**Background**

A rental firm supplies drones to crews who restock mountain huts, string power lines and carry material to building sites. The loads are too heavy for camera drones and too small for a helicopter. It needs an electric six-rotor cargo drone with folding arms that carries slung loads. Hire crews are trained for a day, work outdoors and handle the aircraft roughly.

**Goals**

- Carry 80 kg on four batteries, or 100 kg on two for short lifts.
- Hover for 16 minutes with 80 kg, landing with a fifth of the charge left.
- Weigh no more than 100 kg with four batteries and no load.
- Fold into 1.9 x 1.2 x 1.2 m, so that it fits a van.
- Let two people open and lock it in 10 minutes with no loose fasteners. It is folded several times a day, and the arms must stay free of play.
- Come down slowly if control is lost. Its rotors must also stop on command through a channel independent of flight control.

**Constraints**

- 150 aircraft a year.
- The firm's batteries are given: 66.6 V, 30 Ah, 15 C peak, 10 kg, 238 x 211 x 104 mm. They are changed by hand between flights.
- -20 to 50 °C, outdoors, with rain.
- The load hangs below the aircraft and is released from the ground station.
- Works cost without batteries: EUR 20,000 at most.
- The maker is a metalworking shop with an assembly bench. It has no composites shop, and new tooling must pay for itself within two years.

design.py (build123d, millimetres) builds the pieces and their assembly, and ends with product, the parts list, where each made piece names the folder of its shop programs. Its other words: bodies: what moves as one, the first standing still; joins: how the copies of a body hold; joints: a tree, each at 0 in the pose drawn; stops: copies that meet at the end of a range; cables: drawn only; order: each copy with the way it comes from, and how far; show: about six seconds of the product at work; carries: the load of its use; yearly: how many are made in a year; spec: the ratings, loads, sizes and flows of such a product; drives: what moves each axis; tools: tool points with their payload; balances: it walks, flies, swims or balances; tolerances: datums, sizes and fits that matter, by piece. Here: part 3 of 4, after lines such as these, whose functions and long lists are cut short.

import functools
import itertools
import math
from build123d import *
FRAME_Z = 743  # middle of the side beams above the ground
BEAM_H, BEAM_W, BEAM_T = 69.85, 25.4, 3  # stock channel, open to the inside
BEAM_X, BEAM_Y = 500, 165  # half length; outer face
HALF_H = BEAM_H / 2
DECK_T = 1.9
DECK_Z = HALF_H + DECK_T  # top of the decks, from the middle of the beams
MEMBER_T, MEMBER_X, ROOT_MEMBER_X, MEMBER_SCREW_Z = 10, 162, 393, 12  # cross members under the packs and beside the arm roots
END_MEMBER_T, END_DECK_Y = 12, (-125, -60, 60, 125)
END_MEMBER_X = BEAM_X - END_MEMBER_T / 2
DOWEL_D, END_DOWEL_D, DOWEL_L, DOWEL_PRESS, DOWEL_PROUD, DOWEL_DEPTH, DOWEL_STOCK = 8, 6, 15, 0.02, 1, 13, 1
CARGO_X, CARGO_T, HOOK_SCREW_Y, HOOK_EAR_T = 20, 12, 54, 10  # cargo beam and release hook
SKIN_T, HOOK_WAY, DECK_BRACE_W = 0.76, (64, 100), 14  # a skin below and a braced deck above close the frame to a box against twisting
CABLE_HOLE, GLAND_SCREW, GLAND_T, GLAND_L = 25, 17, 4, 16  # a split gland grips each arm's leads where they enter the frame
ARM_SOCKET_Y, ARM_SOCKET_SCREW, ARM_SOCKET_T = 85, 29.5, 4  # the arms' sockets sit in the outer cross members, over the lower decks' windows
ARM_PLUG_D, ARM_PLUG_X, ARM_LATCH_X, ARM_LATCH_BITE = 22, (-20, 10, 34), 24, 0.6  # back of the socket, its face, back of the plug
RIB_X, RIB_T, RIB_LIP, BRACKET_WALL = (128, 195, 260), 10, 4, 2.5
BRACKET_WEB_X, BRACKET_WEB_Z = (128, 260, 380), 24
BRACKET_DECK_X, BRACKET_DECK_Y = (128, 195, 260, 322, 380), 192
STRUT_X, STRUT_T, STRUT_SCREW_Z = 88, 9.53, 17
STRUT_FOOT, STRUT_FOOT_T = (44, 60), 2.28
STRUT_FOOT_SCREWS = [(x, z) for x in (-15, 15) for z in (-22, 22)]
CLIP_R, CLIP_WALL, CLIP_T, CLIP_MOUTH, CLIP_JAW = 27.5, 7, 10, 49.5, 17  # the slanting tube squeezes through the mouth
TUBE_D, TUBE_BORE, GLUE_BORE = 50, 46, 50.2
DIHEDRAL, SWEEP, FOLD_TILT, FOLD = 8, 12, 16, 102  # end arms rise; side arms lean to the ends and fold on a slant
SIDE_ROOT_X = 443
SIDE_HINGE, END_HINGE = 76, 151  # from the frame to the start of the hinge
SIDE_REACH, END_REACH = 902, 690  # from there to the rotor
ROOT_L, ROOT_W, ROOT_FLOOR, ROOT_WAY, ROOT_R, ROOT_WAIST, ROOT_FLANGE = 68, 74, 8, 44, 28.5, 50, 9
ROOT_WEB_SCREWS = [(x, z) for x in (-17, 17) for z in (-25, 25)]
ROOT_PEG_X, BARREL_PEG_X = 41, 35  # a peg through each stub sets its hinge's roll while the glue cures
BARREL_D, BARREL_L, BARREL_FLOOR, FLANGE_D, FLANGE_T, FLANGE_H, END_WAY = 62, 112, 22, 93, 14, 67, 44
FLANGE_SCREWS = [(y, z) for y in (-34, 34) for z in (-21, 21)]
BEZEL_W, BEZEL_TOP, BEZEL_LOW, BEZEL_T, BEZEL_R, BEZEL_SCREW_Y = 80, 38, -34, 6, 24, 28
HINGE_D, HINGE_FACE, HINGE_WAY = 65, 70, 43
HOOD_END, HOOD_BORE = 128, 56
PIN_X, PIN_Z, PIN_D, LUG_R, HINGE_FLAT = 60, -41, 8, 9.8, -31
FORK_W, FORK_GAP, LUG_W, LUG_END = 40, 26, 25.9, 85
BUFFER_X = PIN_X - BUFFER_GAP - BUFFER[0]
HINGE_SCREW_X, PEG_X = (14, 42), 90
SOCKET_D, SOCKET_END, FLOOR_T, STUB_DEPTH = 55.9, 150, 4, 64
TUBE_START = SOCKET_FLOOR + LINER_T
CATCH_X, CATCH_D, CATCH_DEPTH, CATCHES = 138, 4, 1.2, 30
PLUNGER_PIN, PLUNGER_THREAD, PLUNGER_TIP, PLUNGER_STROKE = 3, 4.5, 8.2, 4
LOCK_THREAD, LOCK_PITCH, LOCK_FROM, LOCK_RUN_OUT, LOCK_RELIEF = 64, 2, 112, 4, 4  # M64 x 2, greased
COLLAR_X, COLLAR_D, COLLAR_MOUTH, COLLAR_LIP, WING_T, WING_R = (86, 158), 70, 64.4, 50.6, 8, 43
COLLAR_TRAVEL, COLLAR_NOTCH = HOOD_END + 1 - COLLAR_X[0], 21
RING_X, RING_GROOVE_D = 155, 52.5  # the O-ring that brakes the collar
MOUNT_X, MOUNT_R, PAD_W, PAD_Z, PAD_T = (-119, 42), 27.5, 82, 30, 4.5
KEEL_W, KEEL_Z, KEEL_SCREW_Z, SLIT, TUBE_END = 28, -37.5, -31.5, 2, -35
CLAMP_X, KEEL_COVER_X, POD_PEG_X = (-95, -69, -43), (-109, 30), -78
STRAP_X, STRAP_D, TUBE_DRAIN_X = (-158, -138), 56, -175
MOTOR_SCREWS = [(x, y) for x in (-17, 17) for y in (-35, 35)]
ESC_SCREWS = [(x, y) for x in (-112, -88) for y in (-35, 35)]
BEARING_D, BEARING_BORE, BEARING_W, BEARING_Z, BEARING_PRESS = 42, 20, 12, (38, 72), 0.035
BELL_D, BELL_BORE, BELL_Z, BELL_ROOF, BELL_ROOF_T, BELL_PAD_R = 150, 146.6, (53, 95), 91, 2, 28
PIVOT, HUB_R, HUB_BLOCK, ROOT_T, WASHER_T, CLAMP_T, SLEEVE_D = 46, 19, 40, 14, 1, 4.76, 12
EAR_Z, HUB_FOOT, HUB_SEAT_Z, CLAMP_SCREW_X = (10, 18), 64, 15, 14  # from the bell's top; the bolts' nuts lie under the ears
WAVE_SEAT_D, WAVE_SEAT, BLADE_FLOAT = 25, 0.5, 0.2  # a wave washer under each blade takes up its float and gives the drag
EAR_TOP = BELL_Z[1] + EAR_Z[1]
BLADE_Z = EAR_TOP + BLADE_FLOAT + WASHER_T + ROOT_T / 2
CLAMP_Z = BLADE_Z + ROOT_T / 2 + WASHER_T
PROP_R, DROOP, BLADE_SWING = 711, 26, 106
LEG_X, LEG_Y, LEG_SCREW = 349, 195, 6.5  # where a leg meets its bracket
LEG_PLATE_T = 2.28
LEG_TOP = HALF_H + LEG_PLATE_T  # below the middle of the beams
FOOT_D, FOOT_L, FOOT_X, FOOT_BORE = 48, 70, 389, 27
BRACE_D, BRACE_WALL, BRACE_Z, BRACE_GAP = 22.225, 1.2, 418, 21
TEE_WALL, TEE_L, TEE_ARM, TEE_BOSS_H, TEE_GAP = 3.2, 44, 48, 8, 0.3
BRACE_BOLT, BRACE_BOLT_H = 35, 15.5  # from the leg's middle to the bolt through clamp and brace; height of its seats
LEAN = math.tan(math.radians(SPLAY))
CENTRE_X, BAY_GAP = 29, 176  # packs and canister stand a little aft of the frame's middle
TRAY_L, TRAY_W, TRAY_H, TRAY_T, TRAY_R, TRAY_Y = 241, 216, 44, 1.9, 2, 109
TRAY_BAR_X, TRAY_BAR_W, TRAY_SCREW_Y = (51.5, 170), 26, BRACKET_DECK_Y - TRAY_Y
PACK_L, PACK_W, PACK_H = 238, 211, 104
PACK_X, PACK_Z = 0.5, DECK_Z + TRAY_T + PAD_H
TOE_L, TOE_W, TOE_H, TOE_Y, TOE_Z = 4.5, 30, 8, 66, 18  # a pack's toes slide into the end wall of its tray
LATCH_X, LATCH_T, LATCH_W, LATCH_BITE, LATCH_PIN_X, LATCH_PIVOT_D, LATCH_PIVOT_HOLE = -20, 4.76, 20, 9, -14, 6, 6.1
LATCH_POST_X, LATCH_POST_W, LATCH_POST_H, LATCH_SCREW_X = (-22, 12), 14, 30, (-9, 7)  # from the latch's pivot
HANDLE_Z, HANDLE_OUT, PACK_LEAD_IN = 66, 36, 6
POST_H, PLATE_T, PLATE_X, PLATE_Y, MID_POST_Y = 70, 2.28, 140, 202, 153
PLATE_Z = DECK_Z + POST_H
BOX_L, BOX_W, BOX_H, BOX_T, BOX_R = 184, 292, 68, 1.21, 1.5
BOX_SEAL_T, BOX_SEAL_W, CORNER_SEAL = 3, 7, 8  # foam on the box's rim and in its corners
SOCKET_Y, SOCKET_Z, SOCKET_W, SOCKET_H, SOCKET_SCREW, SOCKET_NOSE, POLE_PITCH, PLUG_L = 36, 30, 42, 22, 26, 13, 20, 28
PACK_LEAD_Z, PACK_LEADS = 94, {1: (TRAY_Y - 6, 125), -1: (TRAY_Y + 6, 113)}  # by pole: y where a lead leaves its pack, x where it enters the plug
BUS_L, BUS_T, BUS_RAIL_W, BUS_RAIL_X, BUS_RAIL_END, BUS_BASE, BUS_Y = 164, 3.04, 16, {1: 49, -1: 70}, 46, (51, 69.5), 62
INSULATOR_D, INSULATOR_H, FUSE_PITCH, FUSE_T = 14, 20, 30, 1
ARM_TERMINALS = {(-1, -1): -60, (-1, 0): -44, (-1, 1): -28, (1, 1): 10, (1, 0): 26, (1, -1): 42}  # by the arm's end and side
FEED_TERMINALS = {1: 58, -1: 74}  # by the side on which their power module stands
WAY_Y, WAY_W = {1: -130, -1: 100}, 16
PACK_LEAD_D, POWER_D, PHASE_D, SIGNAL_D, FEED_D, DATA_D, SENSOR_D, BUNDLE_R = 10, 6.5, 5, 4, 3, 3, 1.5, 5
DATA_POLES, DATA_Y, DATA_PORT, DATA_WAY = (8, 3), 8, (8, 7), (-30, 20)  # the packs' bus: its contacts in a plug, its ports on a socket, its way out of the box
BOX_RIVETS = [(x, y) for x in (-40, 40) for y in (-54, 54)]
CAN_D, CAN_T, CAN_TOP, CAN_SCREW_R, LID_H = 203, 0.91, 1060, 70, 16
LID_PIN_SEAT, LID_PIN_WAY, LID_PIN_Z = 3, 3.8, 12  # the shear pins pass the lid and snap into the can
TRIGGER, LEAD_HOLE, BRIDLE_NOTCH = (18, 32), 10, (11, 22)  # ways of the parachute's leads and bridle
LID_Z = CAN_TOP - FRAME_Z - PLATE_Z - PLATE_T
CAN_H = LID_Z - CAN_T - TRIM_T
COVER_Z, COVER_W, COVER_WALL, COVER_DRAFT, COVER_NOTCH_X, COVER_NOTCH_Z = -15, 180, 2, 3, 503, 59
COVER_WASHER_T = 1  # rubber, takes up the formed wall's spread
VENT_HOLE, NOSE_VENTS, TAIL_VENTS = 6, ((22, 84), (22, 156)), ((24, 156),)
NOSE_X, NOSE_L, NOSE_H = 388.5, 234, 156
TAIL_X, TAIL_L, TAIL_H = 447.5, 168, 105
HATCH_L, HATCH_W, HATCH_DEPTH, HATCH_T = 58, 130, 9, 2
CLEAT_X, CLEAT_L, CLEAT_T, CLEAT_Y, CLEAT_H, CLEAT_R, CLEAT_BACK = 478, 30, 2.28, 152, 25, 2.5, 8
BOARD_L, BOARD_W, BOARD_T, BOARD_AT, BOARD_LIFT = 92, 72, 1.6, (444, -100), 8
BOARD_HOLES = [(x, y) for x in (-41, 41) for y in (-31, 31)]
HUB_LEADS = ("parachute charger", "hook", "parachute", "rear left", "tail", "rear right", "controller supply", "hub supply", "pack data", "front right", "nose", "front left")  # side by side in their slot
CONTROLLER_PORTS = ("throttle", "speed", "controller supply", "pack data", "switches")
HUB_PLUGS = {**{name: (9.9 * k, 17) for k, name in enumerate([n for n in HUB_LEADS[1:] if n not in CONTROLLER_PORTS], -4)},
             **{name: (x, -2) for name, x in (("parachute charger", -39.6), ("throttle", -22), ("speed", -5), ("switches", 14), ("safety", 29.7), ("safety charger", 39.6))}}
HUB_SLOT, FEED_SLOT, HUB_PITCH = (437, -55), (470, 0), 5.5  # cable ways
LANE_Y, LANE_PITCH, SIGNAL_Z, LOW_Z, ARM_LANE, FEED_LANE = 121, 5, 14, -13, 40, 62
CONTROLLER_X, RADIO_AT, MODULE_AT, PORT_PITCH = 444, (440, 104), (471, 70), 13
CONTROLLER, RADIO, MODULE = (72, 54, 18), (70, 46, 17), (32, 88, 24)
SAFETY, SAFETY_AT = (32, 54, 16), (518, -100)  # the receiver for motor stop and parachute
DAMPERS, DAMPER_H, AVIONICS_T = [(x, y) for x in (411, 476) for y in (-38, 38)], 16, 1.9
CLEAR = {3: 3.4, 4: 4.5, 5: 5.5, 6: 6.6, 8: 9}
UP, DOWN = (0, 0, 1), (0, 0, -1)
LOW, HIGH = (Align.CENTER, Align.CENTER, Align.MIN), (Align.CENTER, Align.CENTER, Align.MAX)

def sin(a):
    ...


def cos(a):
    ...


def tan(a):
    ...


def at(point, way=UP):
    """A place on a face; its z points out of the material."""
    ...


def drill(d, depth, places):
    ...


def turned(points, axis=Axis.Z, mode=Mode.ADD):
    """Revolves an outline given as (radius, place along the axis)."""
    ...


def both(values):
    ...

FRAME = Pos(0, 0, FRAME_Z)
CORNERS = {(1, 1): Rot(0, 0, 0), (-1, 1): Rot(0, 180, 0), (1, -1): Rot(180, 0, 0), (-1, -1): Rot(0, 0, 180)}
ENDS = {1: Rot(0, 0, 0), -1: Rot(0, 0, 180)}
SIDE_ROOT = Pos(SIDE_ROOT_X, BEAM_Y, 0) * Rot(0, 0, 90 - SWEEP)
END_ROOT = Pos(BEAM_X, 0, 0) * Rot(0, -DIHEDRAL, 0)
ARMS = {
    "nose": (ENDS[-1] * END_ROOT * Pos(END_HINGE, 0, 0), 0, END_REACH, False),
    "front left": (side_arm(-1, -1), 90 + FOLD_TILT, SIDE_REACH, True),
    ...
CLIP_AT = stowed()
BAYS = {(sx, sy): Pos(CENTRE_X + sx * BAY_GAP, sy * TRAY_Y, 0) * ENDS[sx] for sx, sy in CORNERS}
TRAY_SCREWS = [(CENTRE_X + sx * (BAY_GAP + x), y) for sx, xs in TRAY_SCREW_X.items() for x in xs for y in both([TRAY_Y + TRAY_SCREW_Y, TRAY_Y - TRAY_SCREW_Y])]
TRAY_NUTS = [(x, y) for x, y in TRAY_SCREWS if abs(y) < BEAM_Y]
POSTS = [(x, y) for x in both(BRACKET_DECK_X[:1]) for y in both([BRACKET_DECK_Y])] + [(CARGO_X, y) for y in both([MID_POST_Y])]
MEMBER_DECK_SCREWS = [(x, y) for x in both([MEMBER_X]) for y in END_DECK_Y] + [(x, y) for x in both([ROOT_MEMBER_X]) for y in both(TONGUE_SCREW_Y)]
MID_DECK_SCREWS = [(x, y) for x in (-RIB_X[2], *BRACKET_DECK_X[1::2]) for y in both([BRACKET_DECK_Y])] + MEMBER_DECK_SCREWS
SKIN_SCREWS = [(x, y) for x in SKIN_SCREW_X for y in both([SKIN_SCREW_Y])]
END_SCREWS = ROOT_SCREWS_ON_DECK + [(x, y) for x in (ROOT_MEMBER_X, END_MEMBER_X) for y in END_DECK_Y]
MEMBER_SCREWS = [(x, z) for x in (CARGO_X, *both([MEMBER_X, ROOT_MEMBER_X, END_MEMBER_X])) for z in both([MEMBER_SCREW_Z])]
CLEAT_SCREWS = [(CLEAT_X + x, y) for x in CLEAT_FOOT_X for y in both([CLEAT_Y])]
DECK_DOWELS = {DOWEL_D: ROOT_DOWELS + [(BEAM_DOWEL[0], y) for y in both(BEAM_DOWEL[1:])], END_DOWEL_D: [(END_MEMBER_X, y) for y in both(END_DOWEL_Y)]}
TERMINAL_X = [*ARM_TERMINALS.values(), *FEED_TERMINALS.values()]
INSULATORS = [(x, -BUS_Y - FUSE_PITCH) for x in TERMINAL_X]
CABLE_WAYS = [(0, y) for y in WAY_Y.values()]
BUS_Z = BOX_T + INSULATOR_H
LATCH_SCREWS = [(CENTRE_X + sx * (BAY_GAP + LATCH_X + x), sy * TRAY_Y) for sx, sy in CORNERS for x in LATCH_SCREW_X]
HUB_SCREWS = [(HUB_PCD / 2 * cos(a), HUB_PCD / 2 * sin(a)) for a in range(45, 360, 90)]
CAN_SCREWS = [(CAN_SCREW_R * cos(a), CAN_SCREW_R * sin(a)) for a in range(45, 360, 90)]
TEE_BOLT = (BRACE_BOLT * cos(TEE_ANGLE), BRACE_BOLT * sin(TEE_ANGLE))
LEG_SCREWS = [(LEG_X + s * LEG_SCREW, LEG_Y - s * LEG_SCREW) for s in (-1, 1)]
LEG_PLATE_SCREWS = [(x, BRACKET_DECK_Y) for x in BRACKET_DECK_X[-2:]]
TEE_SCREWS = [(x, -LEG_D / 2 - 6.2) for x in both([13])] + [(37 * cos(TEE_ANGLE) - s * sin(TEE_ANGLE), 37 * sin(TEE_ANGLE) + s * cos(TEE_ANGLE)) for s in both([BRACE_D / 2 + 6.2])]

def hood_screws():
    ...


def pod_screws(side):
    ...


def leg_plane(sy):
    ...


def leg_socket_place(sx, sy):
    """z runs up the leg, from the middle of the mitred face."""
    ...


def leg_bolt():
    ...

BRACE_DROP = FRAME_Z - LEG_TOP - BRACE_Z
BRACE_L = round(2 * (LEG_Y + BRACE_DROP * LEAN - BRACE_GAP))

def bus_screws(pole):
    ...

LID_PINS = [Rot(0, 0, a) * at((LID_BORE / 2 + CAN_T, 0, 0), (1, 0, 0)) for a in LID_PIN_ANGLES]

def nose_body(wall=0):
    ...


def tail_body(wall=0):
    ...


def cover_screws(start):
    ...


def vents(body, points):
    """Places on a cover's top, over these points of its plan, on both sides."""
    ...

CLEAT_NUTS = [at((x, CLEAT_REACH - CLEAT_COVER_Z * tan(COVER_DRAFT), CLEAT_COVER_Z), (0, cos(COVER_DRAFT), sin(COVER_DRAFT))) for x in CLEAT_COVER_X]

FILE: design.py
def make_battery_pack():
    catch = DECK_Z + LATCH_POST_H - PACK_Z
    with BuildPart() as pack:
        Box(PACK_L, PACK_W, PACK_H, align=(Align.MIN, Align.CENTER, Align.MIN))
        chamfer(pack.edges().group_by(Axis.Z)[0], PACK_LEAD_IN)  # leads it in between the tray's walls and the post
        fillet([e for e in pack.edges() if e.bounding_box().min.Z > PACK_H - 1 or e.bounding_box().size.Z > PACK_H / 2], 2.5)
        with Locations((0, 0, catch)):
            Box(LATCH_BITE + 0.6, 54, LATCH_T + 2, align=(Align.MIN, Align.CENTER, Align.MIN), mode=Mode.SUBTRACT)
        for y in both([TOE_Y]):  # a toe that lands on the end wall slides off it
            with BuildSketch(Plane.XZ.offset(y)):
                with Locations((PACK_L, TOE_Z)):
                    Polygon((0, -TOE_H / 2), (TOE_L, TOE_H / 2 - 2), (TOE_L, TOE_H / 2 - 0.5), (TOE_L - 0.5, TOE_H / 2), (0, TOE_H / 2), align=None)
            extrude(amount=TOE_W / 2, both=True)
        with BuildLine(Plane.XY.offset(HANDLE_Z)) as handle:
            FilletPolyline((3, -32), (-HANDLE_OUT, -32), (-HANDLE_OUT, 32), (3, 32), radius=12)
        with BuildSketch(Plane(origin=handle.line @ 0, z_dir=handle.line % 0)):
            Circle(4.5)
        sweep(path=handle.line)
        with Locations((0, 0, DECK_Z + PACK_LEAD_Z - PACK_Z)):
            Box(8, 30, 16)
    return pack.part


SLEEVES = {-POLE_PITCH / 2: 14, POLE_PITCH / 2: 13}  # they differ, so that the plug goes in one way only
SHELF = BUS_Z - BUS_T - SOCKET_Z
SOCKET_TERMINALS = [(0, SHELF, x + BOX_T - BOX_L / 2) for x in BUS_RAIL_X.values()]


def make_pack_socket():
    """z points out of the box, y up. Its pins stand deep in wells and have insulated tips; its terminals lie on a shelf behind the flange."""
    with BuildPart() as socket:
        with BuildSketch():
            RectangleRounded(2 * SOCKET_SCREW + 8, SOCKET_H + 8, 3)
        extrude(amount=-6)
        with BuildSketch():
            RectangleRounded(SOCKET_W - 0.4, SOCKET_H - 0.4, 3)
        extrude(amount=SOCKET_NOSE)
        with Locations((0, SHELF, -2)):
            Box(20, INSULATOR_H - BUS_T, 48, align=(Align.CENTER, Align.MAX, Align.MAX))
        for x, d in SLEEVES.items():
            drill(d + 0.2, 16, [at((x, 0, SOCKET_NOSE))])
            with Locations((x, 0, SOCKET_NOSE - 3)):
                Cylinder(4.015, 13, align=HIGH)
        with Locations((0, DATA_Y, SOCKET_NOSE)):
            Box(DATA_POLES[0] + 0.2, DATA_POLES[1] + 0.2, 8, align=HIGH, mode=Mode.SUBTRACT)
        drill(3, 6, [at((x, 0, 0)) for x in both([SOCKET_SCREW])])
        drill(6, 12, [at(p, (0, 1, 0)) for p in SOCKET_TERMINALS])
    return socket.part


def make_pack_plug():
    """The live half: each contact is a socket, deep in an insulating sleeve that no finger or plate enters."""
    with BuildPart() as plug:
        with BuildSketch():
            RectangleRounded(SOCKET_W, SOCKET_H + 8, 4)
        extrude(amount=PLUG_L)
        for x, d in SLEEVES.items():
            with Locations((x, 0, 0)):
                Cylinder(d / 2, 15, align=HIGH)
            drill(8, 15, [at((x, 0, -15), DOWN)])
        with Locations((0, DATA_Y, 0)):
            Box(*DATA_POLES, 7, align=HIGH)
    return plug.part


def make_fuse():
    with BuildPart() as fuse:
        with BuildSketch():
            RectangleRounded(12, FUSE_PITCH + 11, 2)
            with Locations(*[(0, y) for y in both([FUSE_PITCH / 2])]):
                Circle(2.65, mode=Mode.SUBTRACT)
        extrude(amount=FUSE_T)
        with Locations((0, 0, FUSE_T / 2)):
            Box(12, 14, 8)
    return fuse.part


def make_insulator():
    with BuildPart() as insulator:
        Cylinder(INSULATOR_D / 2, INSULATOR_H, align=LOW)
        drill(5, 8.5, [at((0, 0, INSULATOR_H)), at((0, 0, 0), DOWN)])
    return insulator.part


def make_cable_lug():
    with BuildPart() as lug:
        with BuildSketch():
            Circle(5)
            Rectangle(9, 6, align=(Align.MIN, Align.CENTER))
            Circle(2.65, mode=Mode.SUBTRACT)
        extrude(amount=1.2)
        with Locations(at((6.5, 0, 4.05), (1, 0, 0))):
            Cylinder(4, 9.5, align=LOW)
    return lug.part


def make_module(length, width, height, *ports):
    """A cased electronic unit with so many keyed sockets along its near side, and its far side."""
    with BuildPart() as case:
        with BuildSketch():
            RectangleRounded(length, width, 4)
        extrude(amount=height)
        chamfer(case.edges().group_by(Axis.Z)[-1], 1.2)
        for side, count in zip((-1, 1), ports):
            with Locations((0, side * width / 2, height / 2)), GridLocations(PORT_PITCH, 0, count, 1):
                Box(10, 8, 5, mode=Mode.SUBTRACT)
    return case.part


def aerial(x, start, end, height):
    """It reaches past the decks and hangs inside the cover."""
    with BuildLine(Plane.YZ.offset(x)) as path:
        FilletPolyline((start, height), (end, height), (end, -DECK_Z + COVER_Z + 2), radius=12)
    with BuildSketch(Plane(origin=path.line @ 0, z_dir=path.line % 0)) as rod:
        Circle(3.5)
    sweep(rod.sketch, path=path.line)


def make_radio_link():
    length, width, height = RADIO
    with BuildPart() as radio:
        add(make_module(length, width, height, 1))
        aerial(14, 1 - width / 2, -114, height / 2)
    return radio.part


def make_safety_receiver():
    length, width, height = SAFETY
    with BuildPart() as receiver:
        add(make_module(length, width, height, 2))
        aerial(0, width / 2 - 1, width / 2 + 16, height / 2)
    return receiver.part


def make_satellite_receiver():
    with BuildPart() as puck:
        Cylinder(24, 16, align=LOW)
        fillet(puck.edges().group_by(Axis.Z)[-1], 5)
        Cylinder(2.5, 8, align=HIGH)
    return puck.part


def make_damper():
    with BuildPart() as damper:
        top = DAMPER_H + AVIONICS_T
        turned([(1.5, -DECK_T - 2), (5.5, -DECK_T - 2), (5.5, -DECK_T), (4, -DECK_T), (4, 0), (6, 0), (8, DAMPER_H / 2), (6, DAMPER_H), (4, DAMPER_H), (4, top), (5.5, top), (5.5, top + 2), (1.5, top + 2)])
    return damper.part


JAW_AT = (0, -22, -46)


def make_hook_case():
    with BuildPart() as case:
        with BuildSketch(Plane.YZ) as outline:
            Polygon((-44, 0), (-44, -34), (-32, -53), (32, -53), (44, -34), (44, 0), align=None)
            with Locations((0, -50)):
                SlotOverall(52, 24, rotation=90, mode=Mode.SUBTRACT)
        extrude(amount=14, both=True)
        Box(CARGO_T, 2 * HOOK_SCREW_Y + 16, HOOK_EAR_T, align=HIGH)
        with Locations((0, 0, JAW_AT[2] + 8)):
            Box(10.4, 70, 20, align=HIGH, mode=Mode.SUBTRACT)
        with Locations(Pos(JAW_AT) * Rot(0, 90, 0)):
            Cylinder(2.97, 12)
        drill(CLEAR[6], HOOK_EAR_T, [at((0, y, 0)) for y in both([HOOK_SCREW_Y])])
    return case.part


def make_hook_jaw():
    with BuildPart() as jaw:
        with BuildSketch(Plane.YZ):
            with Locations((0, JAW_AT[2])):
                SlotCenterToCenter(-2 * JAW_AT[1], 12)
            with Locations(JAW_AT[1:]):
                Circle(3, mode=Mode.SUBTRACT)
        extrude(amount=5, both=True)
    return jaw.part


def make_parachute():
    with BuildPart() as pack:
        turned([(0, 0), (55, 0), (55, 5), (CAN_D / 2 - 8, 5), (CAN_D / 2 - 2.5, 12), (CAN_D / 2 - 2.5, CAN_H - 20), (CAN_D / 2 - 14, CAN_H - 2), (0, CAN_H - 2)])
        drill(16, 4, [at((*TRIGGER, 0), DOWN)])
    return pack.part


# ================================================================ assembly: every copy with its place, body and step
copies, bodies, joins, joints, stops, drives, cables, order = {}, {"frame": []}, [], [], [], [], [], []
M3X5, M3X8, M4X6, M4X10, M5X8, M5X12 = (f"Screw {size}, thread lock" for size in ("M3x5", "M3x8", "M4x6", "M4x10", "M5x8", "M5x12"))


def point(place, *offset):
    return [round(v, 3) for v in (place * Pos(*offset)).position]


def way(place, x, y, z):
    return [round(v, 5) for v in (place * Pos(x, y, z)).position - place.position]


def copy(piece, place, body="frame"):
    copies.setdefault(piece, []).append(place)
    bodies.setdefault(body, []).append(name := f"{piece}-{len(copies[piece])}")
    return name


def fit(steps, piece, place, toward=UP, travel=60, body="frame", **words):
    """Adds a copy and its step; it comes from that direction of its own coordinates."""
    name = copy(piece, place, body)
    steps.append({"put": [name], "from": way(place, *toward), "travel": travel, **words} if steps else {"put": [name]})
    return name


def fasten(steps, piece, places, body="frame", travel=25, **words):
    ways = {}
    for place in places:
        ways.setdefault(tuple(way(place, 0, 0, 1)), []).append(copy(piece, place, body))
    steps.extend({"put": names, "from": list(z), "travel": travel, **words} for z, names in ways.items())
    return [name for names in ways.values() for name in names]


def mount(steps, name, group, direction, travel):
    steps += [{"group": name, "steps": group}, {"put": ["@" + name], "from": list(direction), "travel": travel}]


def clinch(steps, d, places, sheet):
    joins.extend([nut, sheet, "press"] for nut in fasten(steps, f"Clinch nut M{d}", places, travel=8))


def on(place, points, z, direction=UP):
    return [place * at((x, y, z), direction) for x, y in points]


# ---------------------------------------------------------------- beams and cross members
BEAMS = {sy: FRAME * Pos(0, sy * BEAM_Y, 0) * Rot(sy * 90, 0, 0) for sy in (-1, 1)}
ACROSS = FRAME * Plane.YZ.location


def on_web(sy, points, inside=False):
    return [FRAME * at((x, sy * (BEAM_Y - BEAM_T * inside), z), (0, -sy if inside else sy, 0)) for x, z in points]


fit(order, "Side beam", BEAMS[1])
for piece, xs in (("Cargo beam", [CARGO_X]), ("Cross member", both([MEMBER_X, ROOT_MEMBER_X])), ("End member", both([END_MEMBER_X]))):
    for x in xs:
        fit(order, piece, ACROSS * Pos(0, 0, x), (-1, 0, 0))
fit(order, "Side beam", BEAMS[-1], DOWN)
for sy in (-1, 1):
    fasten(order, M5X12, on_web(sy, MEMBER_SCREWS))

QUARTERS = {arm: (1 if start.position.X > 0 else -1, round(start.position.Y / (BEAM_Y + SIDE_HINGE))) for arm, (start, *_) in ARMS.items()}
ARM_SOCKETS = {arm: FRAME * Pos(sx * (ROOT_MEMBER_X - MEMBER_T / 2), sy * ARM_SOCKET_Y, 0) * ENDS[sx] for arm, (sx, sy) in QUARTERS.items()}
# x runs out through the frame's wall, from its inner face
WAYS_OUT = {arm: FRAME * (Pos(sx * SIDE_ROOT_X, sy * (BEAM_Y - BEAM_T), 0) * Rot(0, 0, 90 * sy) if sy else ENDS[sx] * Pos(BEAM_X - END_MEMBER_T, 0, 0)) for arm, (sx, sy) in QUARTERS.items()}
arm_sockets = {}
for arm, place in ARM_SOCKETS.items():
    arm_sockets[arm] = fit(order, "Arm socket", place, (-1, 0, 0), 40)
    fasten(order, M4X10, [place * at((-ARM_SOCKET_T, 0, z), (-1, 0, 0)) for z in both([ARM_SOCKET_SCREW])], travel=45)

hook = FRAME * Pos(CARGO_X, 0, 0)
order.append({"put": [copy("Cargo hook", hook), copy("Cargo hook jaw", hook, "hook jaw")], "from": list(DOWN), "travel": 70})
fasten(order, "Cap screw M6x25, thread lock", on(hook, [(0, y) for y in both([HOOK_SCREW_Y])], -HOOK_EAR_T, DOWN), travel=60)
joints.append({"name": "cargo release", "type": "hinge", "on": "frame", "moves": "hook jaw", "at": point(hook, *JAW_AT), "axis": [-1, 0, 0], "range": [0, 80]})
drives.append({"joint": "cargo release", "by": ["Cargo hook-1", "Cargo hook jaw-1"], "rated": 1.5, "peak": 3, "speed": 180, "brake": True})  # the brake is the unit's own latch, which bears the load

# ---------------------------------------------------------------- landing gear, one side at a time, then the braces
for sy in (-1, 1):
    gear = []
    legs = fit(gear, "Leg frame", FRAME * leg_plane(sy))
    for sx in (-1, 1):
        gear.append({"put": [foot := copy("Foot sleeve", FRAME * leg_plane(sy) * Pos(sx * FOOT_X, 0, 0))], "along": legs})
        joins.append([foot, legs, "press"])  # stretched over the tube
    for sx in (-1, 1):
        socket = FRAME * leg_socket_place(sx, sy)
        fit(gear, "Leg socket", socket)
        fasten(gear, "Cap screw M5x45", [socket * leg_bolt()], travel=50)
        fasten(gear, "Lock nut M5", [socket * Rot(0, 0, 180) * leg_bolt()])
        corner = FRAME * CORNERS[sx, sy]
        fit(gear, "Leg plate", Pos(0, 0, LEG_PLATE_T / 2 - LEG_TOP) * corner, (0, 0, sx * sy))
        fit(gear, "Bay bracket", corner, (0, 0, sx * sy))
        for x, y in LEG_SCREWS:
            gear.append({"put": [copy("Cap screw M6x20, thread lock", FRAME * Pos(sx * x, sy * y, 6 - HALF_H))], "path": [[0, 0, 20], [0, -sy * 60, 0]]})
        fasten(gear, M5X12, on(FRAME, [(sx * x, sy * y) for x, y in LEG_PLATE_SCREWS], -LEG_TOP, DOWN), travel=13)
        fasten(gear, "Hanging ring", [FRAME * Pos(sx * RIB_X[2], sy * BRACKET_DECK_Y, -HALF_H) * Rot(180, 0, 0)])
    mount(order, f"{'left' if sy < 0 else 'right'} gear", gear, (0, sy, 0), 80)
    fasten(order, M5X12, on_web(sy, [(x, z) for x in both(BRACKET_WEB_X) for z in both([BRACKET_WEB_Z])], True))
for sx in (-1, 1):
    x, y, z = sx * (LEG_X + BRACE_DROP * LEAN), LEG_Y + BRACE_DROP * LEAN, BRACE_Z
    brace = fit(order, "Cross brace", Plane(origin=(x, -BRACE_L / 2, z), x_dir=(1, 0, sx * LEAN), z_dir=(0, 1, 0)).location, (sx, 0, 0))
    for sy in (-1, 1):
        leg = Vector(-sx * LEAN, -sy * LEAN, 1)
        tee = Plane(origin=(x, sy * y, z), x_dir=leg, z_dir=leg.cross(Vector(0, -sy, 0))).location
        base, cap = fit(order, "Brace clamp base", tee, DOWN), fit(order, "Brace clamp cap", tee)
        fasten(order, "Clamp screw", on(tee, TEE_SCREWS, TEE_BOSS_H))
        fasten(order, "Cap screw M4x40", on(tee, [TEE_BOLT], BRACE_BOLT_H), travel=45)
        fasten(order, "Lock nut M4", on(tee, [TEE_BOLT], -BRACE_BOLT_H, DOWN))
        joins += [[half, tube, "clamp"] for half in (base, cap) for tube in (brace, f"Leg frame-{1 if sy < 0 else 2}")]

# ---------------------------------------------------------------- struts, and the arm roots with their stubs and hoods
for sx, sy in CORNERS:
    foot = BEAMS[sy] * Pos(sx * STRUT_X, 0, -STRUT_FOOT_T)
    fit(order, "Strut foot", foot, DOWN)
    fasten(order, M4X6, on(foot, STRUT_FOOT_SCREWS, 0, DOWN))
    strut = FRAME * Plane(origin=(sx * STRUT_X, sy * (BEAM_Y + STRUT_FOOT_T), 0), x_dir=(0, sy, 0), z_dir=(sx * sy, 0, 0)).location
    name = fit(order, "Stowage strut", strut, (1, 0, 0))
    fasten(order, M5X12, on_web(sy, [(sx * STRUT_X, z) for z in both([STRUT_SCREW_Z])], True), travel=45)
    joins.append([fit(order, "Stowage clip", strut * Pos(*CLIP_AT, -CLIP_T / 2)), name, "glue"])

SIDE_STUB, END_STUB = SIDE_HINGE - ROOT_FLOOR + STUB_DEPTH, END_HINGE - BARREL_FLOOR + STUB_DEPTH
STUBS = {"End stub tube": (END_STUB, BARREL_PEG_X - BARREL_FLOOR, 0), "Side stub tube A": (SIDE_STUB, ROOT_PEG_X - ROOT_FLOOR, 90 - FOLD_TILT), "Side stub tube B": (SIDE_STUB, ROOT_PEG_X - ROOT_FLOOR, FOLD_TILT - 90)}
hoods, roots, buffers = {}, {}, {}
for arm, (start, roll, reach, inverted) in ARMS.items():
    hinge, root = FRAME * start * Rot(roll, 0, 0), []
    sx, sy = (1 if v > 0 else -1 for v in tuple(start.position)[:2])
    if reach == SIDE_REACH:
        place, tube = FRAME * CORNERS[sx, sy] * SIDE_ROOT, "Side stub tube A" if roll % 180 < 90 else "Side stub tube B"
        block = roots[sx, sy] = fit(root, "Side root", place)
        peg = place * at((ROOT_PEG_X, 0, sx * sy * (TUBE_BORE / 2 + 8)), (0, 0, sx * sy))
    else:
        place, tube = FRAME * ENDS[sx] * END_ROOT, "End stub tube"
        block = fit(root, "End root", place)
        peg = place * at((BARREL_PEG_X, 0, TUBE_BORE / 2 + 8))
    stub = fit(root, tube, hinge * Pos(STUB_DEPTH - STUBS[tube][0], 0, 0), (1, 0, 0), 100)
    fasten(root, "Set screw M5x8, thread lock", [peg])
    if reach == END_REACH:
        fit(root, "Bezel", place * Plane.YZ.offset(BARREL_L).location, travel=110)
        fasten(root, "Screw M3x12", [place * at((BARREL_L + BEZEL_T, y, 0), (1, 0, 0)) for y in both([BEZEL_SCREW_Y])], travel=15)
    half = []
    hoods[arm] = fit(half, "Hinge hood", hinge)
    fit(half, "Hinge liner", hinge * at((STUB_DEPTH, 0, 0), (1, 0, 0)), DOWN, 80)
    buffers[arm] = fit(half, "Fold buffer", hinge * Pos(BUFFER_X, 0, HINGE_FLAT), DOWN, 30)
    mount(root, arm + " hood", half, way(hinge, 1, 0, 0), 80)
    fasten(root, M5X8, [hinge * p for p in hood_screws()])
    joins += [[stub, other, "glue"] for other in (block, hoods[arm])] + [[buffers[arm], hoods[arm], "glue"]]
    mount(order, arm + " root", root, way(hinge, 1, 0, 0), 60)
    if reach == SIDE_REACH:
        fasten(order, M5X12, on_web(sy, [(sx * (SIDE_ROOT_X + dx), z) for dx, z in ROOT_WEB_SCREWS], True), travel=45)
    else:
        fasten(order, "Cap screw M6x25, thread lock", [FRAME * ENDS[sx] * at((BEAM_X - END_MEMBER_T, y, z), (-1, 0, 0)) for y, z in FLANGE_SCREWS], travel=35)

# ---------------------------------------------------------------- decks and what stands on them
DECK = FRAME * Pos(0, 0, DECK_Z)
NOSE = DECK * ENDS[-1]
SAFETY_PLACE = NOSE * Pos(*SAFETY_AT, 0) * Rot(0, 0, 180)


def dowel(deck, sx, side):
    """With the deck's screws tight, each hole is drilled and reamed through the deck and what lies under it, cleaned, and its dowel pressed in wet with sealant."""
    for d, places in DECK_DOWELS.items():
        for (x, y), name in zip(places, fasten(order, f"Dowel {d}x{DOWEL_L}", on(FRAME * ENDS[sx], places, side * (DECK_Z + DOWEL_PROUD - DOWEL_L), (0, 0, side)), travel=16)):
            sy = 1 if sx * y > 0 else -1
            under = roots[sx, sy] if abs(y) > BEAM_Y else f"Side beam-{1 if sy > 0 else 2}" if d == DOWEL_D else f"End member-{1 if sx < 0 else 2}"
            joins.extend([name, other, "press"] for other in (deck, under))


for sx, turn in ENDS.items():
    deck = fit(order, "Lower deck", FRAME * turn * Pos(0, 0, -DECK_Z), DOWN, 4)
    fasten(order, M5X12, on(FRAME * turn, END_SCREWS, -DECK_Z, DOWN), travel=16)
    dowel(deck, sx, -1)
    fasten(order, M3X5, on(FRAME * turn, CLEAT_SCREWS, -DECK_Z, DOWN), travel=12)
    top = []
    deck = fit(top, "Upper deck", DECK * turn * Pos(0, 0, -DECK_T))
    piece, slot = ("Signal grommet", HUB_SLOT) if sx < 0 else ("Feed grommet", FEED_SLOT)
    joins.append([fit(top, piece, DECK * turn * Pos(*slot, -DECK_T)), deck, "snap"])
    if sx < 0:
        holes = [(BOARD_AT[0] + x, BOARD_AT[1] + y) for x, y in BOARD_HOLES]
        fasten(top, "Board spacer", on(NOSE, holes, 0))
        fasten(top, M3X5, on(NOSE, holes, -DECK_T, DOWN))
        dampers = fasten(top, "Tray damper", on(NOSE, DAMPERS, 0))
        joins += [[damper, deck, "snap"] for damper in dampers]
    mount(order, "nose deck" if sx < 0 else "tail deck", top, UP, 120)
    fasten(order, M5X12, on(DECK * turn, END_SCREWS, 0))
    dowel(deck, sx, 1)
    if sx < 0:
        tray = fit(order, "Avionics tray", NOSE * Pos(0, 0, DAMPER_H))
        joins += [[damper, tray, "snap"] for damper in dampers]
        joins.append([fit(order, "Flight controller", NOSE * Pos(CONTROLLER_X, 0, DAMPER_H + AVIONICS_T)), tray, "glue"])  # the modules sit on foam tape
        joins.append([fit(order, "Safety receiver", SAFETY_PLACE, travel=80), deck, "glue"])
        fit(order, "Hub board", NOSE * Pos(*BOARD_AT, BOARD_LIFT))
        fasten(order, M3X5, on(NOSE, holes, BOARD_LIFT + BOARD_T))
        joins.append([fit(order, "Radio link", NOSE * Pos(*RADIO_AT, 0) * Rot(0, 0, 90), travel=80), deck, "glue"])
        fasten(order, "Plate post", on(NOSE, [(END_MEMBER_X, 0)], 0))  # lifts the compass 115 clear of the nose arm's twisted leads
        fasten(order, "Satellite receiver", on(NOSE, [(END_MEMBER_X, 0)], POST_H))
        nose_deck = deck
    else:
        joins += [[fit(order, "Power module", DECK * Pos(MODULE_AT[0], 0, 0) * side * Pos(0, MODULE_AT[1], 0)), deck, "glue"] for side in ENDS.values()]
    for side in ENDS.values():
        place, cleat = DECK * turn * Pos(CLEAT_X, 0, 0) * side * Pos(0, CLEAT_Y, 0), []
        name = fit(cleat, "Cover cleat", place)
        clinch(cleat, 4, [place * p * at((0, 0, -CLEAT_T), DOWN) for p in CLEAT_NUTS], name)
        mount(order, name.lower(), cleat, UP, 60)
    fasten(order, M3X8, on(DECK * turn, CLEAT_SCREWS, CLEAT_T))

middle, BOX = [], DECK * Pos(CENTRE_X, 0, 0)
deck = fit(middle, "Mid deck", DECK * Pos(0, 0, -DECK_T))
clinch(middle, 5, on(DECK, TRAY_NUTS, -DECK_T, DOWN), deck)

posts = fasten(middle, "Latch post", [DECK * bay * Pos(LATCH_X, 0, 0) for bay in BAYS.values()])
fasten(middle, M5X12, on(DECK, LATCH_SCREWS, -DECK_T, DOWN))
box = fit(middle, "Power box", BOX)
fasten(middle, "Box rivet", on(BOX, BOX_RIVETS, BOX_T), travel=80)
joins += [[grommet, box, "snap"] for grommet in fasten(middle, "Power grommet", on(BOX, CABLE_WAYS, 0), travel=80)]
sockets = {(sx, sy): BOX * Plane(origin=(sx * (BOX_L / 2 - BOX_T), sy * SOCKET_Y, SOCKET_Z), x_dir=(0, sx, 0), z_dir=(sx, 0, 0)).location for sx, sy in CORNERS}
for place in sockets.values():
    middle.append({"put": [copy("Pack socket", place)], "path": [way(place, 0, 0, -SOCKET_NOSE - 1), [0, 0, 80]]})
    fasten(middle, "Screw M3x6", on(place, [(x, 0) for x in both([SOCKET_SCREW])], BOX_T))
joins += [[grommet, deck, "snap"] for grommet in fasten(middle, "Lead grommet", on(BOX, [TRIGGER, DATA_WAY], -DECK_T), travel=80)]
for sx, sy in CORNERS:
    corner = BOX * Pos(sx * (BOX_L / 2 - BOX_T), sy * (BOX_W / 2 - BOX_T), BOX_T + BOX_R + 0.5) * Rot(0, 0, math.degrees(math.atan2(sy, sx)) - 45)
    joins.append([fit(middle, "Corner seal", corner, travel=80), box, "glue"])
fasten(middle, "Fuse insulator", on(BOX, INSULATORS, BOX_T), travel=80)
fasten(middle, M5X8, on(BOX, INSULATORS, 0, DOWN))
lugs = {}
for pole, piece in ((1, "Plus busbar"), (-1, "Minus busbar")):
    rail, terminals = [], [(x, -pole * BUS_Y) for x in TERMINAL_X]
    name = fit(rail, piece, BOX * Pos(0, 0, BUS_Z - BUS_T))
    clinch(rail, 5, on(BOX, terminals, BUS_Z - BUS_T, DOWN), name)
    mount(middle, piece.lower(), rail, UP, 80)
    fasten(middle, "Cap screw M6x12, thread lock", on(BOX, bus_screws(pole), BUS_Z), travel=60)
    seat = BUS_Z
    if pole > 0:
        for piece, xs in (("Arm fuse", ARM_TERMINALS), ("Feed fuse", FEED_TERMINALS)):
            fasten(middle, piece, on(BOX, [(x, -BUS_Y - FUSE_PITCH / 2) for x in xs.values()], BUS_Z), travel=60)
        seat, terminals = BUS_Z + FUSE_T, INSULATORS
        fasten(middle, M5X8, on(BOX, [(x, -BUS_Y) for x in TERMINAL_X], seat), travel=60)
    lugs.update({(pole, x): BOX * Pos(x, y, seat) * Rot(0, 0, -90 * pole) for x, y in terminals})
    fasten(middle, "Cable lug", [lugs[pole, x] for x in TERMINAL_X], travel=60)
    fasten(middle, M5X8, on(BOX, terminals, seat + 1.2), travel=60)
mount(order, "mid deck", middle, UP, 200)
fasten(order, M5X12, on(DECK, MID_DECK_SCREWS, 0), travel=60)
fasten(order, M4X6, on(DECK, SKIN_SCREWS, 0), travel=60)
for bay in BAYS.values():
    tray = fit(order, "Battery tray", DECK * bay)
    joins += [[fit(order, "Pack pad", DECK * bay * Pos(x, 0, TRAY_T)), tray, "glue"] for x in TRAY_BAR_X]
fasten(order, M5X12, on(DECK, [p for p in TRAY_SCREWS if p not in TRAY_NUTS], TRAY_T), travel=60)
fasten(order, M5X8, on(DECK, TRAY_NUTS, TRAY_T), travel=60)
fasten(order, "Plate post", on(DECK, POSTS, 0))
PLATE, roof = FRAME * Pos(0, 0, PLATE_Z), []
plate = fit(roof, "Centre plate", PLATE)
clinch(roof, 5, on(PLATE * Pos(CENTRE_X, 0, 0), CAN_SCREWS, 0, DOWN), plate)
joins.append([fit(roof, "Box seal", PLATE * Pos(CENTRE_X, 0, -BOX_SEAL_T), DOWN), plate, "glue"])
mount(order, "centre plate", roof, UP, 60)
fasten(order, M5X12, on(PLATE, POSTS, PLATE_T))
CAN = PLATE * Pos(CENTRE_X, 0, PLATE_T)
can = fit(order, "Parachute can", CAN)
fasten(order, M5X8, on(CAN, CAN_SCREWS, CAN_T), travel=220)
joins.append([fit(order, "Lead grommet", CAN * Pos(*TRIGGER, -PLATE_T), travel=220), plate, "snap"])
joins += [[fit(order, "Rim trim", CAN * Pos(0, 0, CAN_H) * turn), can, "glue"] for turn in ENDS.values()]
fit(order, "Parachute", CAN * Pos(0, 0, CAN_T), travel=220)
lid = fit(order, "Parachute lid", CAN * Pos(0, 0, LID_Z) * Rot(180, 0, 0), DOWN)
joins += [[pin, can, "snap"] for pin in fasten(order, "Lid shear pin", [CAN * Pos(0, 0, LID_Z - LID_PIN_Z) * p for p in LID_PINS])]

# ---------------------------------------------------------------- the six arms
ARM_TUBES = {"End arm tube": (END_REACH, 0), "Side arm tube A": (SIDE_REACH, 90 - FOLD_TILT), "Side arm tube B": (SIDE_REACH, FOLD_TILT - 90)}
LOCK_LENGTH = HOOD_END - LOCK_FROM
STOWED_BLADES = {"tail": 75}  # they pass on either side of the cover, also with the buffer pressed in
STOWED_ROTORS = {"front left": -10, "rear left": -6, "front right": 10, "rear right": 6}  # the blades of two arms lie side by side
pods, unscrewing, stowing, pulling = {}, {}, {}, {}


def plunger(steps, name, place, body):
    """A sprung index plunger on that body; gives its pin."""
    case, pin = copy("Plunger", place, body), copy("Plunger pin", place, name)
    steps.append({"put": [case, pin], "path": [way(place, 0, 0, PLUNGER_TIP + 1), way(place, 0, 40, 0)]})
    joints.append({"name": name, "type": "slide", "on": body, "moves": name, "at": point(place, 0, 0, 0), "axis": way(place, 0, 0, 1), "range": [0, PLUNGER_STROKE], "holds_by": [case, pin]})
    stops.extend({"joint": name, "at": end, "between": [case, pin]} for end in (0, PLUNGER_STROKE))
    return pin


for arm, (start, roll, reach, inverted) in ARMS.items():
    hinge = FRAME * start * Rot(roll, 0, 0)
    pod = pods[arm] = FRAME * start * Pos(reach, 0, 0) * Rot(180 * inverted, 0, 0)
    link, lock, rotor = arm + " arm", arm + " collar", arm + " rotor"
    hub = pod * Rot(0, 0, 90)

    bell = []
    cup_name = fit(bell, "Motor bell", hub, body=rotor)
    magnets = fit(bell, "Rotor magnet ring", hub, DOWN, body=rotor)
    shaft = fit(bell, "Motor shaft", hub, DOWN, body=rotor)
    fit(bell, "Propeller hub", hub * Pos(0, 0, BELL_Z[1]), body=rotor)
    fasten(bell, "Cap screw M5x25, thread lock", on(hub, HUB_SCREWS, BELL_Z[1] + HUB_SEAT_Z), rotor, 45)

    motor = []
    carrier = fit(motor, "Stator carrier", pod, body=link)
    motor.append({"put": [core := copy("Motor stator", pod, link), copy("Stator winding", pod, link)], "from": way(pod, 0, 0, 1), "travel": 50})
    for z, side in zip(BEARING_Z, (-1, 1)):
        if side > 0:
            fit(motor, "Bearing spacer", pod * Pos(0, 0, BEARING_Z[0] + BEARING_W), body=rotor)
        rings = [copy("Bearing outer ring", pod * Pos(0, 0, z), link), copy("Bearing inner ring", pod * Pos(0, 0, z), rotor)]
        motor.append({"put": rings, "from": way(pod, 0, 0, side), "travel": 40})
        joins += [[rings[0], carrier, "press"]]
    mount(motor, arm + " bell", bell, way(pod, 0, 0, 1), 70)
    fit(motor, "Shaft cap", pod * Pos(0, 0, BEARING_Z[0] - 3), DOWN, body=rotor)
    fasten(motor, "Shaft screw, thread lock", [pod * at((0, 0, BEARING_Z[0] - 3), DOWN)], rotor, 35)

    unit = []
    clamp = fit(unit, "Motor mount", pod, body=link)
    mount(unit, arm + " motor", motor, way(pod, 0, 0, 1), 60)
    fasten(unit, "Cap screw M5x16, thread lock", on(pod, MOTOR_SCREWS, PAD_Z - PAD_T, DOWN), link, 80)

    limb = []
    socket = fit(limb, "Hinge socket", hinge, body=link)
    joins += [[fit(limb, "Hinge bush", hinge * at((PIN_X, s * LUG_W / 2, PIN_Z), (0, -s, 0)) * Pos(0, 0, LUG_W / 2 - 0.4) * Rot(180, 0, 0), body=link), socket, "press"] for s in (-1, 1)]
    kind = "End arm tube" if reach == END_REACH else "Side arm tube A" if roll % 180 < 90 else "Side arm tube B"
    fit(limb, "Hinge liner", hinge * at((TUBE_START, 0, 0), (-1, 0, 0)), DOWN, 90, link)
    tube = fit(limb, kind, hinge * Pos(TUBE_START, 0, 0), (1, 0, 0), 80, link)
    fasten(limb, "Set screw M5x5, thread lock", [hinge * at((PEG_X, 0, SOCKET_D / 2 - 0.2))], link)
    sleeve = []
    collar = fit(sleeve, "Lock collar", hinge, body=lock)
    fit(sleeve, "Collar O-ring", hinge * at((RING_X, 0, 0), (1, 0, 0)), body=lock)
    mount(limb, arm + " collar", sleeve, way(hinge, 1, 0, 0), reach)
    catch = plunger(limb, arm + " catch", hinge * Pos(CATCH_X, 0, COLLAR_D / 2), lock)
    mount(limb, arm + " pod", unit, way(pod, 1, 0, 0), 120)
    fasten(limb, "Set screw M5x8, thread lock", [pod * at((POD_PEG_X, 0, PAD_Z - 0.2))], link, 80)
    fasten(limb, "Cap screw M5x25, thread lock", [pod * at((x, KEEL_W / 2, KEEL_SCREW_Z), (0, 1, 0)) for x in CLAMP_X], link, 35)
    controller = fit(limb, "Motor controller", pod, travel=80, body=link)
    fasten(limb, M4X10, on(pod, ESC_SCREWS, PAD_Z - PAD_T, DOWN), link, 80)
    limb.append({"put": [phases := copy("Phase plug", pod, link)], "path": [way(pod, 14, 0, 0), way(pod, 0, -60, 0)]})
    for side, piece in ((1, "Pod cover left"), (-1, "Pod cover right")):
        fit(limb, piece, pod, (0, side, 0), 100, link)
        fasten(limb, "Cover screw, nylon patch", [pod * p for p in pod_screws(side)], link)
    # for transport the strap is unwound and tied round the folded blades and their tube, and on through the strut's window or, on an end arm, round the cross brace
    limb.append({"put": [strap := copy("Blade strap", pod, link)], "in_place": "wound"})
    mount(order, link, limb, way(hinge, 1, 0, 0), 100)
    fasten(order, "Hinge pin", [hinge * at((PIN_X, FORK_W / 2, PIN_Z), (0, 1, 0))], travel=45)
    fasten(order, "Lock nut M6", [hinge * at((PIN_X, -FORK_W / 2, PIN_Z), (0, -1, 0))], travel=15)
    joins += [[magnets, cup_name, "glue"], [core, carrier, "glue"], [tube, socket, "glue"], [clamp, tube, "clamp"], [strap, tube, "tie"], [phases, controller, "press"]]
    # the arm's leads are drawn into the frame; gland and plug go in through a window of the lower deck
    gland, (sx, sy) = WAYS_OUT[arm] * Plane(origin=(0, 0, 0), x_dir=(0, 1, 0), z_dir=(-1, 0, 0)).location, QUARTERS[arm]
    to_window = [[0, 45, 0]] * (not sy) + [[0, 0, -60]]
    for piece, places in (("Cable gland", [gland]), (M4X10, on(gland, [(x, 0) for x in both([GLAND_SCREW])], GLAND_T))):
        order.append({"put": [copy(piece, place) for place in places], "path": [way(gland, 0, 0, 62 if sy else 30), *to_window]})
    order.append({"put": [plug := copy("Arm plug", ARM_SOCKETS[arm])], "path": [[sx * 30, 0, 0], *to_window]})
    joins.append([plug, arm_sockets[arm], "snap"])

    blades = STOWED_BLADES.get(arm, 93)
    unscrewing.update({arm + " lock.turn": LOCK_LENGTH / LOCK_PITCH * 360, arm + " lock.slide": LOCK_LENGTH})
    pulling[arm + " catch"] = PLUNGER_STROKE
    collar_way = reach + STRAP_X[0] - COLLAR_X[1]
    stow = {arm + " lock.slide": COLLAR_TRAVEL, arm + " blade 1": blades, arm + " blade 2": -blades}
    stowing.update(stow)
    joints += [
        {"name": arm + " fold", "type": "hinge", "on": "frame", "moves": link, "at": point(hinge, PIN_X, 0, PIN_Z), "axis": way(hinge, 0, 1, 0), "range": [0, FOLD], "after": stow, "holds_by": [collar, hoods[arm]]},
        # the collar turns and slides on the arm; its first 16 mm are eight turns of its thread on the fixed hood
        {"name": arm + " lock", "type": "turn-slide", "on": link, "moves": lock, "at": point(hinge, LOCK_FROM, 0, 0), "axis": way(hinge, 1, 0, 0), "range": [0, collar_way],
         "after": {arm + " catch": PLUNGER_STROKE}, "holds_by": [catch, socket]},
        {"name": rotor, "type": "hinge", "on": link, "moves": rotor, "at": point(pod, 0, 0, BEARING_Z[1]), "axis": way(pod, 0, 0, 1)},
    ]
    # folded, a side arm is held by its rubber clip and an end arm by its strap; holds_by names only the lock for flight
    stops += [{"joint": arm + " fold", "at": angle, "between": [socket, other]} for angle, other in ((0, hoods[arm]), (FOLD, buffers[arm]))]
    drives.append({"joint": rotor, "by": [core, magnets], "rated": 19, "peak": 38, "speed": 15600})  # direct drive, 2600 rpm; loaded hover takes 18.2 N m

    pivots = [hub * turn * Pos(PIVOT, 0, 0) for turn in ENDS.values()]
    fasten(order, "Blade sleeve", [p * Pos(0, 0, EAR_TOP - WAVE_SEAT) for p in pivots], rotor)
    fasten(order, "Blade wave washer", [p * Pos(0, 0, EAR_TOP - WAVE_SEAT) for p in pivots], rotor)
    fasten(order, "Blade washer", [p * Pos(0, 0, EAR_TOP + BLADE_FLOAT) for p in pivots], rotor)
    for k, pivot in enumerate(pivots, 1):
        name = f"{arm} blade {k}"
        blade = fit(order, "Propeller blade CW" if inverted else "Propeller blade CCW", pivot * Pos(0, 0, BLADE_Z) * Rot(180 * inverted, 0, 0), DOWN if inverted else UP, 40, name)
        washer = fit(order, "Blade washer", pivot * Pos(0, 0, CLAMP_Z - WASHER_T), body=rotor)
        joints.append({"name": name, "type": "hinge", "on": rotor, "moves": name, "at": point(pivot, 0, 0, BLADE_Z), "axis": way(pod, 0, 0, 1), "range": [-BLADE_SWING, BLADE_SWING], "holds_by": [washer, blade]})
    fit(order, "Blade clamp", hub * Pos(0, 0, CLAMP_Z), body=rotor)
    fasten(order, M5X12, on(hub, [(x, 0) for x in both([CLAMP_SCREW_X])], CLAMP_Z + CLAMP_T), rotor)
    for pivot in pivots:  # a spanner holds the nut under the ear while the bolt is drawn to 16 N m
        fit(order, "Lock nut M8", pivot * Pos(0, 0, BELL_Z[1] + EAR_Z[0]) * Rot(180, 0, 0), (1, 0, 0), 40, rotor)
    fasten(order, "Blade bolt", [p * Pos(0, 0, CLAMP_Z + CLAMP_T) for p in pivots], rotor, 45)

# ---------------------------------------------------------------- skin, covers and packs
fit(order, "Belly skin", FRAME * Pos(0, 0, -HALF_H - SKIN_T), DOWN, 25)
fasten(order, M4X6, on(FRAME, SKIN_SCREWS, -HALF_H - SKIN_T, DOWN), travel=12)
fasten(order, M5X8, on(FRAME, MEMBER_DECK_SCREWS, -HALF_H - SKIN_T, DOWN), travel=12)
joins.append([fit(order, "Cover seal", NOSE), nose_deck, "glue"])
for sx, start, piece, places in ((-1, NOSE_X, "Nose cover", vents(nose_body, NOSE_VENTS)), (1, TAIL_X, "Tail cover", vents(tail_body, TAIL_VENTS))):
    place = FRAME * ENDS[sx] * Pos(start, 0, COVER_Z)
    shell = fit(order, piece, place, travel=180)
    joins += [[vent, shell, "snap"] for vent in fasten(order, "Cover vent", [place * p for p in places])]
    fasten(order, "Cover washer", [place * p for p in cover_screws(start)])
    fasten(order, "Cover screw, nylon patch", [place * p * Pos(0, 0, 0.85 * COVER_WASHER_T) for p in cover_screws(start)])
joins.append([fit(order, "Tail panel", place * Pos(0, 0, TAIL_H - HATCH_DEPTH)), "Tail cover-1", "glue"])
for k, ((sx, sy), bay) in enumerate(BAYS.items(), 1):
    order.append({"put": [copy("Battery pack", FRAME * bay * Pos(PACK_X, 0, PACK_Z))], "path": [[-sx * TOE_L, 0, 0], [0, 0, 130]]})
    order.append({"put": [plug := copy("Pack plug", sockets[sx, sy] * Pos(0, 0, SOCKET_NOSE))], "path": [[sx * 17, 0, 0], [0, 0, 120]]})
    joins.append([plug, f"Pack socket-{k}", "press"])  # sprung contacts and a catch, parted by hand at every pack change
    post = DECK * bay * Pos(LATCH_X, 0, LATCH_POST_H)
    order.append({"put": [copy("Pack latch", post, f"latch {k}")], "path": [way(post, 0, 0, 1.5), way(post, -LATCH_BITE - 1, 0, 0), [0, -sy * 40, 0]]})
    fasten(order, "Latch screw, thread lock", [post * Pos(0, 0, math.ceil(LATCH_T))], travel=120)
    pin = plunger(order, f"pack catch {k}", post * Pos(LATCH_PIN_X, 0, LATCH_T), f"latch {k}")
    joints.append({"name": f"pack latch {k}", "type": "hinge", "on": "frame", "moves": f"latch {k}", "at": point(post, 0, 0, 0), "axis": [0, 0, 1],
                   "after": {f"pack catch {k}": PLUNGER_STROKE}, "holds_by": [pin, posts[k - 1]]})

# ---------------------------------------------------------------- electrics
# Main rail, 66.6 V (75.6 full), 350 A in loaded hover, 900 A for seconds: four packs, each with its own protection, plug into the power box by 25 mm2
#   leads (88 A and 225 A a plug; 176 A and 350 A on two packs, when the flight controller caps the total at 700 A).
#   The sockets are screwed to two busbars. A pair of 8 AWG silicone wires runs from the bars,
#   over a 125 A fuse of its own, to each arm's socket in the frame, and from its latched plug, through a gland and the hinge, to the motor controller
#   (58 A in hover, 150 A peak). Three 8 AWG phases (86 A, 180 A) go on to the stator. The motors have no brake or encoder.
# Pack data: each pack's gauge sends cell voltages, current, charge and temperature by isolated CAN, over four more poles of its plug; the sockets are
#   chained, and the last lead goes to the flight controller. Its own power module reports the busbars' voltage as a second source. The controller shows
#   both to the pilot, won't arm with a cold, tripped or unequal pack, warns at 30% or when a pack drops out, and lands at 20%.
# Two 12 V rails, 3 A, each from its own fuse and power module under the tail cover. One goes straight to the flight controller. The other feeds the
#   hub board, and over a fuse each the flight controller's second input, the cargo hook, and the chargers of the parachute's and the safety receiver's
#   cells, by cables of their own. The flight controller runs on either rail, and feeds the radio link (12 V) and the satellite receiver (5 V, CAN).
# Each motor controller has its own three-core lead (throttle pulses, speed and winding temperature, ground) to an isolated input; the hub board passes
#   these on. The flight controller warns when a winding reaches 120 C, and lands at 140 C.
# Stop: the safety receiver, on its own cell, band and hand transmitter, or the parachute's trigger, on its own cell, raises two filtered lines. Each throttle
#   line has its own two transistors in series, one for either line, and is shorted only when both are high; the drives then coast. The flight controller
#   takes no part: it reads both lines back, and won't arm if one is high. The cargo hook too opens on two lines, one for each of its leads.
# The parachute fires by its own fall and tilt sensors, or by the safety receiver's coded pulses on its fire line. The packs' plugs isolate.
RED_LEAD, BLACK_LEAD = "#d81818 plastic", "black rubber"
POLES_OF = {1: RED_LEAD, -1: BLACK_LEAD}
COIL_X, COIL_R, COIL_PITCH, COIL_TURNS = 160, 17, 76, 4  # loose turns in the tube hold 160 of slack; folding takes 82


def via(place, *offsets, body="frame"):
    return [(body, (place * Pos(*offset)).position) for offset in offsets]


def lead(d, finish, stations):
    """A cable along straight runs, each corner rounded to three and a quarter diameters."""
    runs = [(b - a).normalized() for (_, a), (_, b) in zip(stations, stations[1:])]
    through = [(*stations[0], runs[0])]
    for (body, corner), before, after in zip(stations[1:], runs, runs[1:]):
        setback = 3.25 * d * tan(before.get_angle(after) / 2)
        through += [(body, corner - before * setback, before), (body, corner + after * setback, after)] if setback > 0.5 else [(body, corner, after)]
    through.append((*stations[-1], runs[-1]))
    cables.append({"d": d, "finish": finish, "through": [[body, [round(v, 2) for v in p], [round(v, 4) for v in w]] for body, p, w in through]})


def along_arm(arm, phase):
    """From the plug through gland, stub and hinge to the end of the loose turns in the tube; the three cables lie a third of a turn apart, and are twisted."""
    (start, _, reach, inverted), (sx, sy) = ARMS[arm], QUARTERS[arm]
    roll, y, z = Rot(180 * inverted, 0, 0), BUNDLE_R * cos(phase), BUNDLE_R * sin(phase)
    plug, wall, axis = ARM_SOCKETS[arm] * roll, WAYS_OUT[arm] * roll, FRAME * start * roll
    inside = via(plug, (ARM_PLUG_X[2], y, z))
    if sy:
        inside += [("frame", Vector(via(wall, (0, y, z))[0][1].X + sx * 10, inside[0][1].Y, inside[0][1].Z))]
    inside += via(wall, (-GLAND_L - 6, y, z), (BEAM_T + 3, y, z))
    first, turns = (14 - SIDE_HINGE, 1) if sy else (14 - END_HINGE, 2)
    twist = [(first + (STUB_DEPTH - 20 - first) * a / 360 / turns, BUNDLE_R * cos(phase + a), BUNDLE_R * sin(phase + a)) for a in range(0, 360 * turns + 1, 45)]
    steps = range(0, 360 * COIL_TURNS + 1, 45)
    spread = [min(1, a / 180, (steps[-1] - a) / 180) for a in steps]  # the first and the last half turn open out, on a longer pitch
    xs = itertools.accumulate((COIL_PITCH / 8 * (1 if min(pair) == 1 else 2.5) for pair in zip(spread, spread[1:])), initial=COIL_X)
    free = [(HINGE_FACE + 14, y, z), *[(x, (r := BUNDLE_R + (COIL_R - BUNDLE_R) * k) * cos(phase + a), r * sin(phase + a)) for x, k, a in zip(xs, spread, steps)]]
    return inside + via(axis, *twist, (STUB_DEPTH - 8, y, z)) + via(axis, *free, body=arm + " arm"), y, z


def from_bar(pole, x, lane, level):
    """From a lug down through the floor of the power box, and across to its lane."""
    lug = via(lugs[pole, x], (16, 0, 4))
    high = lug[0][1].Z - FRAME_Z
    return lug + via(FRAME, *[(CENTRE_X + x, y, z) for y, z in ((WAY_Y[pole], high), (WAY_Y[pole], level), (lane, level))])


def port(x, count, k):
    return x + PORT_PITCH * (k - (count - 1) / 2)


PORT_Y, PORT_Z = CONTROLLER[1] / 2 - 4, DAMPER_H + AVIONICS_T + CONTROLLER[2] / 2
SLOT_X = {name: HUB_SLOT[0] + HUB_PITCH * (k - (len(HUB_LEADS) - 1) / 2) for k, name in enumerate(HUB_LEADS)}
PORT_X = {name: port(CONTROLLER_X, len(CONTROLLER_PORTS), k) for k, name in enumerate(CONTROLLER_PORTS)}
LANES = {name: LANE_Y + LANE_PITCH * k for k, name in enumerate([n for n in HUB_LEADS[:8] if n != "hook"], -3)}  # through the cross members and the cargo beam


def on_board(plug, high):
    x, y = BOARD_AT[0] + HUB_PLUGS[plug][0], BOARD_AT[1] + HUB_PLUGS[plug][1]
    return via(NOSE, (x, y, BOARD_LIFT + BOARD_T), (x, y, high))


def from_nose(name, level):
    """From the hub board, or a port of the flight controller, down through the deck."""
    high = PORT_Z if name in PORT_X else 40 if HUB_PLUGS[name][1] > 0 else 46
    first = via(NOSE, (PORT_X[name], -PORT_Y, high)) if name in PORT_X else on_board(name, high)
    return first + via(NOSE, (SLOT_X[name], HUB_SLOT[1], high), (SLOT_X[name], HUB_SLOT[1], level - DECK_Z))


def aft(name, to):
    return from_nose(name, SIGNAL_Z) + via(FRAME, (-SLOT_X[name], LANES[name], SIGNAL_Z), (to, LANES[name], SIGNAL_Z))
